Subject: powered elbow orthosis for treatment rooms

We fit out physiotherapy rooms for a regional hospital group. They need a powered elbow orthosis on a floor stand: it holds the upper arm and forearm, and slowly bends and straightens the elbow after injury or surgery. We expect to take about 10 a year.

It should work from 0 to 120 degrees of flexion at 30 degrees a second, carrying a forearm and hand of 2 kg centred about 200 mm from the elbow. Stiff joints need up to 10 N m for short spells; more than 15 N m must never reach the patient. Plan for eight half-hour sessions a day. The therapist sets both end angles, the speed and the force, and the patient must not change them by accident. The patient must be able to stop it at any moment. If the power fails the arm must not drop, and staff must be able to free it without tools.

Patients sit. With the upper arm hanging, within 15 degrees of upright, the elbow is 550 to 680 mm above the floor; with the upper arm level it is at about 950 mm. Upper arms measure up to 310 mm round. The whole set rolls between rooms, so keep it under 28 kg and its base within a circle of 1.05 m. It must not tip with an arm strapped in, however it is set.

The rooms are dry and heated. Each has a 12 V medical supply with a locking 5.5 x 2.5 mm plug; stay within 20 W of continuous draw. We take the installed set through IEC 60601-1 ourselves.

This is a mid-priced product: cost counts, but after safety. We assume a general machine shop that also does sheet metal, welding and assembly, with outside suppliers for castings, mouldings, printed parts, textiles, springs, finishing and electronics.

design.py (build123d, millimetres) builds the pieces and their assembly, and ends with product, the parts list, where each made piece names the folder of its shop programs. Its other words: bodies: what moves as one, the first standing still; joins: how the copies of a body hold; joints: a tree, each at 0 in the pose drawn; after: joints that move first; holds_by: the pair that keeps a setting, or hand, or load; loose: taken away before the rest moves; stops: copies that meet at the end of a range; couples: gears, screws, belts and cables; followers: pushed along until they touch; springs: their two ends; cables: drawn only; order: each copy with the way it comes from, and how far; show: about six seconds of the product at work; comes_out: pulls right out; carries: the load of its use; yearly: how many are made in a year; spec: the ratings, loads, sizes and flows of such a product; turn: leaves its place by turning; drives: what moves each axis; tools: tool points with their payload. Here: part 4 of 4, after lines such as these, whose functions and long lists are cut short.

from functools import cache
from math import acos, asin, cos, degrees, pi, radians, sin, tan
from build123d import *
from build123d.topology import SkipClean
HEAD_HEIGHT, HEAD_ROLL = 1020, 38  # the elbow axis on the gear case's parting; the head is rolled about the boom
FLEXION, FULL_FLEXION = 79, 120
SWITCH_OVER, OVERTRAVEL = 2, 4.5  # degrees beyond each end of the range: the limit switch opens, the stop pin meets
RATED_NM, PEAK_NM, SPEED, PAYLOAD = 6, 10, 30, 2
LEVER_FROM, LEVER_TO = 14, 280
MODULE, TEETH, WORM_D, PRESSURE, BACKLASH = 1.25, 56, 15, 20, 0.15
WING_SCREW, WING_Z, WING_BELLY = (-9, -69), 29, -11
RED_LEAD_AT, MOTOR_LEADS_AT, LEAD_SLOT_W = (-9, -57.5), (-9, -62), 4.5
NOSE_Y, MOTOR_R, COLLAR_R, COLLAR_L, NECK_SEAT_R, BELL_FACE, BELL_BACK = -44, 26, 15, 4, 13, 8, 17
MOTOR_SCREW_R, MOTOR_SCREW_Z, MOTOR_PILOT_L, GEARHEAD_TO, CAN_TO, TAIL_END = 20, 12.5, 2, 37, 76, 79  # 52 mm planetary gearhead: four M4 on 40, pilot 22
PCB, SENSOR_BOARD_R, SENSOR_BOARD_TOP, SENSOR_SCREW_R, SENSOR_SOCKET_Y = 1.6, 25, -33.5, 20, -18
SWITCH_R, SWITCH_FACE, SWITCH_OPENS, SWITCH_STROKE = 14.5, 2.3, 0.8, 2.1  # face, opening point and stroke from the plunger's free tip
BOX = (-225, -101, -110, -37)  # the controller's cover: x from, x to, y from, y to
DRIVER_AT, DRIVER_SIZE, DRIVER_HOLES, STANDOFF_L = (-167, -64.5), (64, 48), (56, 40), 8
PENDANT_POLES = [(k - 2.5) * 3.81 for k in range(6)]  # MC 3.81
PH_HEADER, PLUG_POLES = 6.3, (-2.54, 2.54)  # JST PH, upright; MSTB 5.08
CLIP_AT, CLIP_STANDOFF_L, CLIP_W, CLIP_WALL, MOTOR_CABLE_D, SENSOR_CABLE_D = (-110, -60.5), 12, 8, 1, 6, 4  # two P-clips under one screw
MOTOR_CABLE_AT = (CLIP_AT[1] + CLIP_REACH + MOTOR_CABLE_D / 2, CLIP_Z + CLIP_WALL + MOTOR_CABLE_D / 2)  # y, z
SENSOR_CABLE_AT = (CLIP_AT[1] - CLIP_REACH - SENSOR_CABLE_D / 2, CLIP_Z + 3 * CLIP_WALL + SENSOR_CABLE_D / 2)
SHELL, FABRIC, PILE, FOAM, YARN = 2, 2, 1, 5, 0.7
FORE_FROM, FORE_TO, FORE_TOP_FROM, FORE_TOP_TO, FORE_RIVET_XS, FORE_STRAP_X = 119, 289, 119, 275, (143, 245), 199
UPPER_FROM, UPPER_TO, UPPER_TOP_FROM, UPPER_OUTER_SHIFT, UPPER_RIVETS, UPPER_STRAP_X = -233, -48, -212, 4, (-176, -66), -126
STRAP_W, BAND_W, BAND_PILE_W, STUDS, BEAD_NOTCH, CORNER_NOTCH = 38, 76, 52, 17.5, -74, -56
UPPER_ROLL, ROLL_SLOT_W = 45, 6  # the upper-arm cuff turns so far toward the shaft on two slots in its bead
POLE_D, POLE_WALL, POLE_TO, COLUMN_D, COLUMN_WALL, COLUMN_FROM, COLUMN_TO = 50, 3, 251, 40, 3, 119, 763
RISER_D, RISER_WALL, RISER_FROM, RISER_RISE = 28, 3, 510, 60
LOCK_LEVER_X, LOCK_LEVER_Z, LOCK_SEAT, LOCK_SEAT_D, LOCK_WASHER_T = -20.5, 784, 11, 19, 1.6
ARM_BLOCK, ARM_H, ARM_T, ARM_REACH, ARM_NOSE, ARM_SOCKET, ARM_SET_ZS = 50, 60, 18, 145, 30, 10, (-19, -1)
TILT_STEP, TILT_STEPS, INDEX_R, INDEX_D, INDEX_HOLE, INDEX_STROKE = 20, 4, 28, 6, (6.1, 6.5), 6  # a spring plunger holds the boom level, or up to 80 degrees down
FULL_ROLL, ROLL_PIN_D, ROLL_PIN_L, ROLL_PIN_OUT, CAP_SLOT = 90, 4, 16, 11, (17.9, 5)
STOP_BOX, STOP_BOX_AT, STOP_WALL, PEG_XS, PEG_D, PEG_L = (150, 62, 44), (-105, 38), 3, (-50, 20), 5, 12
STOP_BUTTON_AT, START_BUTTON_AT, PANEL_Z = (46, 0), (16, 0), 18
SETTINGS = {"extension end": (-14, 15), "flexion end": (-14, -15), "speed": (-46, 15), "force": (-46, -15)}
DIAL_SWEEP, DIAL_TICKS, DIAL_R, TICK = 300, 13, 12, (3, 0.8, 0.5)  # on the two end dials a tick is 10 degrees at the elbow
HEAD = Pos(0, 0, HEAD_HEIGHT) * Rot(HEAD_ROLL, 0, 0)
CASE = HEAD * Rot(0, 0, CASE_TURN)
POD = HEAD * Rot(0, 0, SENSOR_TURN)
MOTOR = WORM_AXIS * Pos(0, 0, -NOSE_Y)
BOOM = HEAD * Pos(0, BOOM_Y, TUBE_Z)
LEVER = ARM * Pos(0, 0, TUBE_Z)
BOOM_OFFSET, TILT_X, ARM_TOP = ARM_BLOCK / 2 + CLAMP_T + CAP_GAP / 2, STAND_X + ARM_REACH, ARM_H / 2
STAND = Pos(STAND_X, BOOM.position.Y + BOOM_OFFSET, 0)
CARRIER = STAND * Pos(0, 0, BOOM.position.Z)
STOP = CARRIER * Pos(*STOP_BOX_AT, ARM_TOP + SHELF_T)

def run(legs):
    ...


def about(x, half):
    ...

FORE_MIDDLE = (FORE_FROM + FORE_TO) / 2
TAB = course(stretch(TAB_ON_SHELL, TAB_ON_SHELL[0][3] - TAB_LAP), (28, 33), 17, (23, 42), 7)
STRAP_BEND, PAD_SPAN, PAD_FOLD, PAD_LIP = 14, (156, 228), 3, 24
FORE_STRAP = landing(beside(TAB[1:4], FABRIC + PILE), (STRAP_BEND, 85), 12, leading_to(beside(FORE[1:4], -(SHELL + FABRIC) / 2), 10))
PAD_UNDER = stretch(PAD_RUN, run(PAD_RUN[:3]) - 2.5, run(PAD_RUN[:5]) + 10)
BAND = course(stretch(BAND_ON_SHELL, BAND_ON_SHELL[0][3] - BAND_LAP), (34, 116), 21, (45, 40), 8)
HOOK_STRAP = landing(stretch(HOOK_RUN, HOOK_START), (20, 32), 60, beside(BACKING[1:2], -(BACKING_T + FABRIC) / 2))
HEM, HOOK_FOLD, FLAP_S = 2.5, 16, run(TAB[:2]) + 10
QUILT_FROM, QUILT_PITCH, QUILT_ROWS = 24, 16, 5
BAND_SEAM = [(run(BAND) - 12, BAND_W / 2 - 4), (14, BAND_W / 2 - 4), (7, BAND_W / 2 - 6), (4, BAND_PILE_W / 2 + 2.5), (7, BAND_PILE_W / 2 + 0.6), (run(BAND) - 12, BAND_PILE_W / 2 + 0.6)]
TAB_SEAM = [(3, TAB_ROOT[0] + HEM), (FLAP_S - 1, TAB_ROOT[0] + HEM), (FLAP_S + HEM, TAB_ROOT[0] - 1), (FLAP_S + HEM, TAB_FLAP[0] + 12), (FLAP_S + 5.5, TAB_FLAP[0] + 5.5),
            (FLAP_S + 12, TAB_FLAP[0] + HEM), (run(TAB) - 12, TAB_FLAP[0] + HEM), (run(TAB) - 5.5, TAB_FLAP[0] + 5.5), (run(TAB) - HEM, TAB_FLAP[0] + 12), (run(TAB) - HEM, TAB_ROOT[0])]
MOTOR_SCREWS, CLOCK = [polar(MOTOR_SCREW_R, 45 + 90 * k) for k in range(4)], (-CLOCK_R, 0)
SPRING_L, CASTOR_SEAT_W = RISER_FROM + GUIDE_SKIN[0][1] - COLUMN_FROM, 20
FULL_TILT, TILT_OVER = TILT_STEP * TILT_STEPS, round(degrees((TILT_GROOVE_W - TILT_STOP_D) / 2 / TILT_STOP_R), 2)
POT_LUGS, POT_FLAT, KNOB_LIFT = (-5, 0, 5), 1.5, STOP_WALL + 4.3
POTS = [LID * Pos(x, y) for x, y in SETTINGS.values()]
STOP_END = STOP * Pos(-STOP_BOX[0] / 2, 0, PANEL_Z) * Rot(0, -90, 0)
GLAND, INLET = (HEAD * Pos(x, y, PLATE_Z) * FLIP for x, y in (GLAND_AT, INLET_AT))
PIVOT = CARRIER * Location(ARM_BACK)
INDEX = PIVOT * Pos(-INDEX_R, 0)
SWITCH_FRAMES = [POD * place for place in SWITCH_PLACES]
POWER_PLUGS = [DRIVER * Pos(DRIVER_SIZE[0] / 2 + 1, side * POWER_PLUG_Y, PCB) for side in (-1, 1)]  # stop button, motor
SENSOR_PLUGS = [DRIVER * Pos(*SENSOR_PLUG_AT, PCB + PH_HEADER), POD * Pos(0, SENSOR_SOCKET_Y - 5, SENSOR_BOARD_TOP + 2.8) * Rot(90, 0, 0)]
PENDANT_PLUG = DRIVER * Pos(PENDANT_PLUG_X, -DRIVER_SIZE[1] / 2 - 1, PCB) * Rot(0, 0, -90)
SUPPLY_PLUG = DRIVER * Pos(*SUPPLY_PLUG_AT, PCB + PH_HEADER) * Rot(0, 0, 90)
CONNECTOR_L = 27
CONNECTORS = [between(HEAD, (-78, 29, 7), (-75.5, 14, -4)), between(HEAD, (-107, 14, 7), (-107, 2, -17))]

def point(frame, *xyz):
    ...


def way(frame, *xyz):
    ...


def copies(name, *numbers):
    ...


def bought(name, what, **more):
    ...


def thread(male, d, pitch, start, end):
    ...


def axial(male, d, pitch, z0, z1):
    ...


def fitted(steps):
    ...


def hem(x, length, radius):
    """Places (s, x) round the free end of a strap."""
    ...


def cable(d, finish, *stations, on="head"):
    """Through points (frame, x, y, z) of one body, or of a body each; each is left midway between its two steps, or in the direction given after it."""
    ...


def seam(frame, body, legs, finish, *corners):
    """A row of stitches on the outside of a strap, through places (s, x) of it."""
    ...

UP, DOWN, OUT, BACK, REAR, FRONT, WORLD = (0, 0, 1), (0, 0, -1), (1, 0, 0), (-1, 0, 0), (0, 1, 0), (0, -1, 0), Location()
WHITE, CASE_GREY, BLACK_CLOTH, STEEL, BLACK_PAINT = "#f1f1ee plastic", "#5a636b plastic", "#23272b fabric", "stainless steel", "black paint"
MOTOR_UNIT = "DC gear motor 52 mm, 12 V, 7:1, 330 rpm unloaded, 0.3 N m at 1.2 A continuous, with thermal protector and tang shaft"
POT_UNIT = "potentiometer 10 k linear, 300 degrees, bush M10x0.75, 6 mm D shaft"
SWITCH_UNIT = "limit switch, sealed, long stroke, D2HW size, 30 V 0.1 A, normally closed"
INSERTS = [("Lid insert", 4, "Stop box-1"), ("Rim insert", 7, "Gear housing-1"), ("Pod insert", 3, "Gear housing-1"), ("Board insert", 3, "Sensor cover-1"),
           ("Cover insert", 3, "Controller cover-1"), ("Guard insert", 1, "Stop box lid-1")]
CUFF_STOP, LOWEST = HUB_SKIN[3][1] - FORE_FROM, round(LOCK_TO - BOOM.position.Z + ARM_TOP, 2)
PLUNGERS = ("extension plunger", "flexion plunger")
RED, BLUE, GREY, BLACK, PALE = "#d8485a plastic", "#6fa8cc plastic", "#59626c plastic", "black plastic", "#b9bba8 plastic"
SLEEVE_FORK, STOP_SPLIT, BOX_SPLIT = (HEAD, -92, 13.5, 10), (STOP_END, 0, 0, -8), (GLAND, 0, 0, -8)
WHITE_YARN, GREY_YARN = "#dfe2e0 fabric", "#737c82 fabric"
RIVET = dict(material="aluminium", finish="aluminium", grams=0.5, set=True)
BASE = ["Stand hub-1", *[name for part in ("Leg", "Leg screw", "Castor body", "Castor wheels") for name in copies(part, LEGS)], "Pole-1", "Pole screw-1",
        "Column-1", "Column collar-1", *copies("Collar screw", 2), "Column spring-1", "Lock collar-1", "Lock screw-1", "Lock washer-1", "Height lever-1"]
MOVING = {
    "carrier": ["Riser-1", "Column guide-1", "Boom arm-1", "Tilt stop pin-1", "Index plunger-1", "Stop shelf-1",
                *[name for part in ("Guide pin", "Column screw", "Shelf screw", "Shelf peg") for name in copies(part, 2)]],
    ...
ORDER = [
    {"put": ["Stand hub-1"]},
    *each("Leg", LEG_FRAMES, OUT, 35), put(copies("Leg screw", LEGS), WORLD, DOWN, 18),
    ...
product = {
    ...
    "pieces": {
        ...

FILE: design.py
        **{name: {"bought": "ISO4762 M3x8"} for name in ("Lid screw", "Cam screw", "Pod screw", "Clip screw")},
        **{name: {"bought": "ISO4762 M3x6"} for name in ("Sensor screw", "Driver screw", "Cover screw")},
        **bought("Stop button", "emergency stop button 22 mm, latching, normally closed, 24 V 10 A", material="PC", finish="red plastic", grams=45,
                 threads=axial(True, 22, 1, 0, -14)),
        **bought("Stop button nut", "lock nut M22x1", material="PA6", finish="black plastic", grams=3, threads=axial(False, 22, 1, 0, 6)),
        **bought("Start button", "push button 12 mm, momentary, 24 V 1 A", material="PC", finish="green plastic", grams=6, threads=axial(True, 12, 1, 0, -10)),
        **bought("Setting pot", POT_UNIT, material="zinc", finish="zinc steel", grams=6, threads=axial(True, 10, 0.75, 0, 7)),
        **bought("Pot shaft", POT_UNIT, material="PA6", finish="black plastic", grams=0.7),
        **bought("Pot nut", "panel nut M10x0.75", material="brass", finish="nickel", grams=1, threads=axial(False, 10, 0.75, 0, 2)),
        **bought("Setting knob", "push-on pointer knob 19 mm for a 6 mm D shaft", material="ABS", finish="black plastic", grams=2),
        **bought("Guard insert", "INSERT M4x6"),
        **bought("Guard screw", "knurled thumb screw DIN 464 M4x8", material="stainless steel 303", finish=STEEL, grams=8, threads=axial(True, 4, 0.7, 0, -8)),
        **bought("Power inlet", "locking DC socket 5.5x2.5, 24 V 10 A, M12x1", material="brass", finish="nickel", grams=9, threads=axial(True, 12, 1, 0, -9)),
        **bought("Panel nut", "panel nut M12x1", material="brass", finish="nickel", grams=2, threads=axial(False, 12, 1, 0, 3)),
        **bought("Cable gland", "GLAND M16"),
        **bought("Gland nut", "gland lock nut M16x1.5", material="PA6", finish="grey plastic", grams=1, threads=axial(False, 16, 1.5, 0, 5)),
        **bought("End bolt", "ISO4017 M6x70", finish=STEEL),
        **bought("End washer", "ISO7089 M6", finish=STEEL),
        **bought("End nut", "ISO7040 M6"),
        **bought("Nut washer", "thick washer DIN 7349 6.4 x 17 x 3", material="stainless steel 304", finish=STEEL, grams=4.6),
        **bought("Case washer", "large washer ISO 7093 5.3 x 15 x 1.2", material="stainless steel 304", finish=STEEL, grams=1.5),
        **bought("Case screw", "ISO4762 M5x55"),
        **bought("Rim insert", "INSERT M4x6"),
        **bought("Rim screw", "ISO4762 M4x12", finish=STEEL),
        **bought("Wing screw", "ISO4762 M4x30", finish=STEEL),
        **bought("Shaft seal", "ORING 12x1.5"),
        **bought("Suppressor", "motor suppressor, potted: 470 nF 50 V and two 3 A chokes", material="PA6", finish="black plastic", grams=3),
        **bought("Lead connector", "bullet connector pair 4 mm, 15 A, in a sleeve", material="brass", finish="black plastic", grams=2),
        **bought("Motor dowel", "ISO2338 3x8"),
        **bought("Bell screw", "ISO4762 M4x12"),
        **bought("Bearing outer ring", "BEARING 6900"),
        **bought("Bearing inner ring", "BEARING 6900"),
        **bought("Worm clip", "DIN6799 8"),
        **bought("Motor case", MOTOR_UNIT, material="steel", finish="#14161f paint", grams=540,
                 threads=[thread(False, 4, 0.7, (x, y, BELL_BACK), (x, y, BELL_BACK + 8)) for x, y in MOTOR_SCREWS]),
        **bought("Motor output", MOTOR_UNIT, material="steel", finish="steel", grams=8),
        **bought("Motor screw", "ISO4762 M4x10"),
        **bought("Clutch spring", "disc spring 12 x 4.2 x 0.6, 1.0 high when free", material="spring steel", finish="blackened steel", grams=0.5),  # drawn flat
        **bought("Wheel screw", "ISO7380 M4x10"),
        **bought("Stop pin", "ISO2338 6x8"),
        **bought("Pod washer", "ISO7089 M3"),
        **bought("Sensor magnet", "encoder magnet 6 x 2.5, diametric", material="neodymium", finish="nickel", grams=0.5),
        **bought("Limit switch", SWITCH_UNIT, material="PBT", finish="black plastic", grams=0.5),
        **bought("Switch plunger", SWITCH_UNIT, material="PBT", finish="white plastic", grams=0.05),
        **bought("Power plug", "keyed screw-terminal plug MSTB 2.5/2-ST-5.08, 12 A", material="PA6", finish="green plastic", grams=3.4),
        **bought("Sensor plug", "keyed plug JST PHR-6 with crimp contacts", material="PA6", finish="white plastic", grams=0.3),
        **bought("Pendant plug", "keyed screw-terminal plug MC 1.5/6-ST-3.81, 0.14 to 1.5 mm2", material="PA6", finish="green plastic", grams=4.4),
        **bought("Supply plug", "keyed plug JST PHR-2 with crimp contacts, 2 A", material="PA6", finish="white plastic", grams=0.1),
        **bought("Cuff screw", "ISO4762 M5x20"),
        **bought("Cuff washer", "conical spring washer DIN 6796 5.3 x 11 x 1.2", material="spring steel", finish="blackened steel", grams=0.7),
        **bought("Thumb screw", "wing screw DIN 316 M6x20", material="stainless steel 304", finish=STEEL, grams=15, threads=axial(True, 6, 1, 0, -20)),
        **bought("Standoff", "STANDOFF M3x8"),
        **bought("Clip standoff", "STANDOFF M3x12"),
        **bought("Motor cable clip", "P-clip for a 6 mm cable, M3", material="PA6", finish="black plastic", grams=0.4),
        **bought("Sensor cable clip", "P-clip for a 4 mm cable, M3", material="PA6", finish="black plastic", grams=0.3),
        **bought("Short rivet", "tubular rivet 4 x 4 grip, aluminium", **RIVET),
        **bought("Strap rivet", "tubular rivet 4 x 10 grip, aluminium", **RIVET),
        **bought("Long rivet", "tubular rivet 4 x 7 grip, aluminium", **RIVET),
        **bought("Backing rivet", "tubular rivet 4 x 6 grip, aluminium", **RIVET),
        **bought("Band rivet", "tubular rivet 4 x 9 grip, aluminium", **RIVET),
        **bought("Pinch screw", "ISO7380 M4x12", finish=STEEL),
        **bought("Hub washer", "ISO7089 M6", finish=STEEL),
        **bought("Hub nut", "DIN1587 M6", finish="chrome"),
    },
    "bodies": {"base": BASE, "head": [name for name in fitted(ORDER) if not any(name in body for body in (BASE, *MOVING.values()))], **MOVING},
    "joins": [
        *[[name, "Riser-1", "press"] for name in copies("Guide pin", 2)], *[[name, "Stop shelf-1", "press"] for name in copies("Shelf peg", 2)],
        ["Tilt stop pin-1", "Boom arm-1", "press"], ["Roll stop pin-1", "Fixed tube-1", "press"], ["Lever hub-1", "Output shaft-1", "clamp"],
        *[[f"Setting knob-{k}", f"Pot shaft-{k}", "press"] for k in range(1, 5)],
        ["Output bush-1", "Gear housing-1", "glue"], ["Output bush-2", "Gear cover-1", "glue"],
        *[[name, "Gear cover-1", "glue"] for name in copies("Mounting sleeve", 2)], ["Suppressor-1", "Gear housing-1", "glue"],
        ["Motor dowel-1", "End bell-1", "press"], ["Stop pin-1", "Output shaft-1", "press"], ["Sensor magnet-1", "Limit cam-1", "glue"],
        *[[name, "Sensor board-1", "solder"] for name in copies("Limit switch", 2)],
        *[[name, "Bracket-1", "press"] for name in (*copies("Standoff", 4), "Clip standoff-1")],  # self-clinching; their sunk heads aren't drawn
        *[[name, host, "press"] for insert, count, host in INSERTS for name in copies(insert, count)],  # knurled, and set in hot
        ["Lever hub-1", "Lever tube-1", "weld"],  # TIG, polished flush
        ["Band loop tape-1", "Upper-arm band-1", "sew"], ["Forearm loop tape-1", "Forearm tab-1", "sew"], ["Strap pad-1", "Forearm strap-1", "sew"],
        ["Upper-arm pad-1", "Cuff backing-1", "glue"],
    ],
    "joints": [
        {"name": "column", "type": "turn-slide", "on": "base", "moves": "carrier", "at": point(STAND, 0, 0, LOCK_LEVER_Z), "axis": list(UP),
         "range": {"slide": [LOWEST, RISER_RISE], "turn": [-180, 180]}, "holds_by": ["Lock collar-1", "Riser-1"]},
        {"name": "index", "type": "slide", "on": "carrier", "moves": "index pin", "at": point(INDEX, 0, 0, 0), "axis": way(INDEX, *UP), "range": [0, INDEX_STROKE]},
        {"name": "boom tilt", "type": "hinge", "on": "carrier", "moves": "boom clamp", "at": point(PIVOT, 0, 0, -ARM_T / 2), "axis": way(PIVOT, *UP),
         "range": [-TILT_OVER, FULL_TILT + TILT_OVER], "after": {"index": INDEX_STROKE}, "holds_by": ["Index pin-1", "Boom clamp-1"]},
        {"name": "head roll", "type": "hinge", "on": "boom clamp", "moves": "head", "at": point(BOOM, TILT_X, 0, 0), "axis": way(BOOM, *OUT),
         "range": [-HEAD_ROLL, FULL_ROLL - HEAD_ROLL], "holds_by": ["Clamp cap-1", "Fixed tube-1"]},
        {"name": "pendant", "type": "slide", "on": "carrier", "moves": "pendant", "at": point(STOP, 0, 0, 0), "axis": list(UP), "range": [0, PEG_L], "loose": True},
        *[{"name": f"{name} dial", "type": "hinge", "on": "pendant", "moves": f"{name} dial", "at": point(frame, 0, 0, 0), "axis": list(UP),
           "range": list(about(0, DIAL_SWEEP / 2)), "holds_by": [f"Setting pot-{k}", f"Pot shaft-{k}"]} for k, (name, frame) in enumerate(zip(SETTINGS, POTS), 1)],
        {"name": "upper-arm roll", "type": "hinge", "on": "head", "moves": "upper-arm cuff", "at": point(BOOM, UPPER_STRAP_X, 0, 0), "axis": way(BOOM, *BACK),
         "range": [0, UPPER_ROLL], "holds_by": ["Cuff saddle-1", "Cuff backing-1"]},
        # Exercises run between the two angles set on the pendant, within 0 to 120 degrees; the travel ends where the limit switches open.
        {"name": "elbow", "type": "hinge", "on": "head", "moves": "lever", "at": point(HEAD, 0, 0, 0), "axis": way(HEAD, *UP),
         "range": [-SWITCH_OVER - FLEXION, FULL_FLEXION + SWITCH_OVER - FLEXION]},
        {"name": "armature", "type": "hinge", "on": "head", "moves": "armature", "at": point(MOTOR, 0, 0, 5), "axis": way(MOTOR, *DOWN)},
        # Clear of the gear case the cuff can turn all round its tube; listed is the turn within which it is set
        {"name": "cuff", "type": "turn-slide", "on": "lever", "moves": "forearm cuff", "at": point(LEVER, FORE_MIDDLE, 0, 0), "axis": way(LEVER, *OUT),
         "range": {"slide": [CUFF_STOP, LEVER_TO - FORE_FROM], "turn": [-50, 15]},
         "comes_out": True, "holds_by": ["Cuff clamp-1", "Lever tube-1"]},
        *[{"name": name, "type": "slide", "on": "head", "moves": name, "at": point(frame, SWITCH_FACE, 0, 0), "axis": way(frame, *OUT), "range": [0, SWITCH_STROKE]}
          for name, frame in zip(PLUNGERS, SWITCH_FRAMES)],
    ],
    "stops": [
        {"joint": "column.slide", "at": LOWEST, "between": ["Boom arm-1", "Lock collar-1"]},
        {"joint": "column.slide", "at": RISER_RISE, "between": ["Guide pin-2", "Lock collar-1"]},
        *[{"joint": "boom tilt", "at": end, "between": ["Boom clamp-1", "Tilt stop pin-1"]} for end in (-TILT_OVER, FULL_TILT + TILT_OVER)],
        *[{"joint": "head roll", "at": end - HEAD_ROLL, "between": ["Roll stop pin-1", "Clamp cap-1"]} for end in (0, FULL_ROLL)],
        *[{"joint": "upper-arm roll", "at": end, "between": ["Upper-arm inner shell-1", "Cuff screw-1"]} for end in (0, UPPER_ROLL)],
        {"joint": "cuff.slide", "at": CUFF_STOP, "between": ["Forearm inner shell-1", "Lever hub-1"]},
    ],
    "springs": [{"copy": "Column spring-1", "from": ["base", point(STAND, 0, 0, COLUMN_FROM)], "to": ["carrier", point(STAND, 0, 0, COLUMN_FROM + SPRING_L)]}],
    "couples": [{"follows": "armature", "drive": "elbow", "ratio": TEETH, "between": ["Worm-1", "Worm wheel-1"]}],
    "followers": [{"joint": name, "between": [plunger, "Limit cam-1"], "toward": -1} for name, plunger in zip(PLUNGERS, copies("Switch plunger", 2))],
    # 0.295 N m/A x 56 x 42 %: 6 N m and 30 degrees a second at 1.0 A, with 1.6 W lost in the winding; 10 N m at the current limit; 35 degrees a second unloaded
    "drives": [{"joint": "elbow", "by": ["Motor case-1", "Motor output-1"], "rated": RATED_NM, "peak": PEAK_NM, "speed": SPEED, "brake": False}],
    "tools": [{"on": "Forearm inner shell-1", "at": point(LEVER, FORE_MIDDLE, -45, 21), "payload_kg": PAYLOAD}],
    # 12 V, 2 A rail: external medical supply > Power inlet > J1 > 2 A fuse > J4 > main cable > Stop button (normally closed) and back > DRV8870 H-bridge (3.6 A peak).
    # 3.3 V, 100 mA rail: L78L33 on the driver board, for the ATtiny1614, the gates, the sensor board and the pendant's pots.
    # Motor (12 V, 1.0 A rated, held to 1.6 A): H-bridge > J2 > pale sleeve > Lead connectors > red and blue leads > Suppressor > the motor's own leads.
    # The worm holds the arm, so there is no brake. Without the processor: the bridge chops at the current that the force dial sets, each Limit switch
    # shuts the gate of its direction, and the gearing allows 35 degrees a second at most. The stop button cuts the 12 V rail itself.
    # Angle sensor AS5048B and both Limit switches: sensor cable, 6 x 0.14 mm2 > J3. Power inlet: two leads of 0.22 mm2 > J1.
    # Main cable, 8 x 0.5 mm2: two cores for the Stop button > J4; a 3.3 V feed, the Start button and the four Setting pots > J5. Both plugs have screw terminals.
    # Each pot is a two-wire rheostat from the feed into its own resistor on the board. A broken core, feed or wiper therefore gives 0 V, which no dial can:
    # the force reference falls to nothing, and the processor refuses to run. A core shorted to the feed sets an end angle to its narrowest, or the speed to its lowest.
    # The processor reads the dials only at standstill, when Start is pressed, and stops if one moves during a session.
    "cables": [
        # main cable, 1.5 m from the controller to the pendant
        cable(8, PALE, (*BOX_SPLIT, UP), (GLAND, 0, 0, 25, UP), (HEAD, -121, -141, -88), (HEAD, -168, -189, -104), (HEAD, -218, -226, -112), (HEAD, -282, -237, -118), (HEAD, -335, -225, -118),
              (CARRIER, 40, -110, -250), (CARRIER, -60, -85, -390), (CARRIER, -170, -30, -480), (CARRIER, -275, 25, -360),
              (STOP_END, -80, 0, 105), (STOP_END, 0, 0, 25, DOWN), (*STOP_SPLIT, DOWN), on=["head"] * 7 + ["carrier"] * 5 + ["pendant"] * 2),
        # its cores in the pendant
        *[cable(1.6, RED, (*STOP_SPLIT, DOWN), (STOP, -30, side * 3, 16), (STOP, 15, side * 4, 16), (STOP, STOP_BUTTON_AT[0] - 9.2, side * 4, 16, OUT), on="pendant")
          for side in (1, -1)],
        *[cable(1.3, GREY, (*STOP_SPLIT, DOWN), (STOP, -20, side, 20), (STOP, 5, side * 2, 20), (STOP, START_BUTTON_AT[0], side * 2, 27, UP), on="pendant") for side in (1, -1)],
        *[cable(1.3, colour, (*STOP_SPLIT, DOWN), (frame, -13, y - at[1] / 2, -18), (frame, -11, y, -4.5, UP), on="pendant")
          for frame, at in zip(POTS, SETTINGS.values()) for colour, y in zip((GREY, RED), POT_LUGS[1:])],
        # its cores in the controller, the supply's leads, and the contacts of the three screw-terminal plugs
        *[cable(1.6, RED, (*BOX_SPLIT, DOWN), (GLAND, y, -6, -20), (POWER_PLUGS[0], 21, y - 5, 10), (POWER_PLUGS[0], 12, y, 4, BACK), (POWER_PLUGS[0], 7, y, 4, BACK))
          for y in PLUG_POLES],
        *[cable(1.6, GREY, (*BOX_SPLIT, DOWN), (GLAND, -7, 4, -19), (PENDANT_PLUG, 14, 32, 13 - k), (PENDANT_PLUG, 15.5, y + 7, 11 - k), (PENDANT_PLUG, 9, y, 3.5, BACK),
                (PENDANT_PLUG, 6, y, 3.5, BACK)) for k, y in enumerate(PENDANT_POLES)],
        *[cable(1.4, colour, (INLET, 2 * side, 0, -15, DOWN), (INLET, 2 * side, -12, -23), (INLET, 9, -27 - side, -22), (INLET, 17 + side, -14, -23),
                (SUPPLY_PLUG, side, 0, 3, DOWN), (SUPPLY_PLUG, side, 0, -3, DOWN)) for colour, side in ((RED, 1), (BLACK, -1))],
        *[cable(1.2, "brass", (frame, 5, y, 4), (frame, -3, y, 4)) for frame in POWER_PLUGS for y in PLUG_POLES],
        *[cable(1, "brass", (PENDANT_PLUG, 5, y, 3.5), (PENDANT_PLUG, -3, y, 3.5)) for y in PENDANT_POLES],
        # motor sleeve, its two cores, and the gearmotor's own leads
        cable(MOTOR_CABLE_D, PALE, (POWER_PLUGS[1], 7, 0, 4, OUT), *[(HEAD, x, *MOTOR_CABLE_AT, OUT) for x in (CLIP_AT[0] - 3, BOX[1] - 5)],
              (HEAD, -96, -50.5, -12), (HEAD, -90.5, -40, -3), (HEAD, -89, -27, 7), (HEAD, -88.5, -10, 10), SLEEVE_FORK),
        cable(4, RED, SLEEVE_FORK, (HEAD, -89.5, 25, 11), (HEAD, -84, 31, 10), (CONNECTORS[0], 0, 0, 5, UP)),
        cable(4, GREY, SLEEVE_FORK, (HEAD, -96, 20, 14), (HEAD, -104, 19, 14), (CONNECTORS[1], 0, 0, 5, UP)),
        cable(4, RED, (CONNECTORS[0], 0, 0, CONNECTOR_L - 5, UP), (CASE, -68, -17, -17), (CASE, -47, -25, -21), (CASE, -24, -39, -25), (CASE, -11, -54, -21),
              (CASE, *RED_LEAD_AT, WING_BELLY, UP), (CASE, RED_LEAD_AT[0] + 2.5, RED_LEAD_AT[1], -4)),
        cable(4, BLUE, (CONNECTORS[1], 0, 0, CONNECTOR_L - 5, UP), (HEAD, -102, -8, -26), (HEAD, -94, -21, -24), (HEAD, -91, -35, -21), (HEAD, -95, -58, -24), (HEAD, -96, -90, -24),
              (HEAD, -86, -108, -23), (HEAD, -60, -116, -21), (HEAD, -39, -107, -13), (HEAD, -30, -98, -7), (CASE, 1, -85, -3.5, REAR), (CASE, 1, -63, -3.5, REAR)),
        *[cable(1.6, colour, (MOTOR, x, -17, CAN_TO, UP), (MOTOR, x + 2, -22, CAN_TO + 4.5, (2, -5, 0)), (MOTOR, x + 4, -27, CAN_TO - 1, DOWN), (MOTOR, x + 6, -26, 45, DOWN),
                (CASE, x - 24, -70, -21), (CASE, MOTOR_LEADS_AT[0] + x - 9, MOTOR_LEADS_AT[1], WING_BELLY, UP), (CASE, x - 15.5, MOTOR_LEADS_AT[1], -4))
          for colour, x in ((RED, 8), (BLACK, 10))],
        # sensor cable
        cable(SENSOR_CABLE_D, BLACK, (SENSOR_PLUGS[1], 0, 0, -2, UP), (SENSOR_PLUGS[1], 0, 0, 1, UP), (POD, 0, -38, SENSOR_BOARD_TOP + 2.5, FRONT), (HEAD, -35, -48, -32),
              (HEAD, -58, -54, -33), (HEAD, -79, -60, -27), (HEAD, -91, -65, -17), *[(HEAD, x, *SENSOR_CABLE_AT, BACK) for x in (BOX[1] - 2, CLIP_AT[0] - 3)],
              (HEAD, -124, DRIVER_AT[1], -11), (HEAD, -142, DRIVER_AT[1], -7), (HEAD, -158, -57, -5), (HEAD, -171, -49.5, -4.5), (SENSOR_PLUGS[0], 0, 0, 1, DOWN), (SENSOR_PLUGS[0], 0, 0, -3, DOWN)),
        # stitching of the band's binding and loop tape, of the forearm tab, and of both straps
        *[seam(BOOM, "upper-arm cuff", BAND, WHITE_YARN, *[(s, UPPER_STRAP_X + side * x) for s, x in BAND_SEAM]) for side in (1, -1)],
        seam(LEVER, "forearm cuff", TAB, WHITE_YARN, *TAB_SEAM),
        seam(BOOM, "upper-arm cuff", HOOK_STRAP, GREY_YARN, *hem(UPPER_STRAP_X, run(HOOK_STRAP[:2]), 5)),
        seam(BOOM, "upper-arm cuff", HOOK_STRAP, GREY_YARN, *[(HOOK_FOLD, x) for x in about(UPPER_STRAP_X, STRAP_W / 2 - HEM)]),
        seam(LEVER, "forearm cuff", FORE_STRAP, GREY_YARN, *hem(FORE_STRAP_X, run(FORE_STRAP[:2]) + 20, 12)),
        *[seam(LEVER, "forearm cuff", FORE_STRAP, GREY_YARN, (run(FORE_STRAP[:5]) - 2, x), (run(FORE_STRAP[:6]), x)) for x in about(FORE_STRAP_X, STRAP_W / 2 - HEM)],
        # quilting of the strap's pad, on both sides of the strap
        *[seam(LEVER, "forearm cuff", PAD_UNDER, WHITE_YARN, *[(QUILT_FROM + k * QUILT_PITCH, x) for x in ends])
          for ends in zip(PAD_SPAN, about(FORE_STRAP_X, STRAP_W / 2 + YARN)) for k in range(QUILT_ROWS)],
    ],
    "order": ORDER,
    "show": [{"move": {"elbow": -FLEXION}, "seconds": 2.7}, {"move": {"elbow": FULL_FLEXION - FLEXION}, "seconds": 4}, {"move": {"elbow": 0}, "seconds": 1.4}],
    "carries": [{"on": ["Upper-arm inner shell-1"], "newtons": 25}, {"on": ["Forearm inner shell-1"], "newtons": 20}],  # the patient's upper arm and forearm
    "spec": {"grams": 27000, "volts": 12, "watts": 20,
             "loads": [{"joint": "elbow", "newton_metres": PEAK_NM},
                       {"on": "Cuff backing-1", "newtons": round(-1000 * PEAK_NM / UPPER_STRAP_X), "way": way(BOOM, *FRONT), "at": point(BOOM, UPPER_STRAP_X, -46, 56)}]},
}
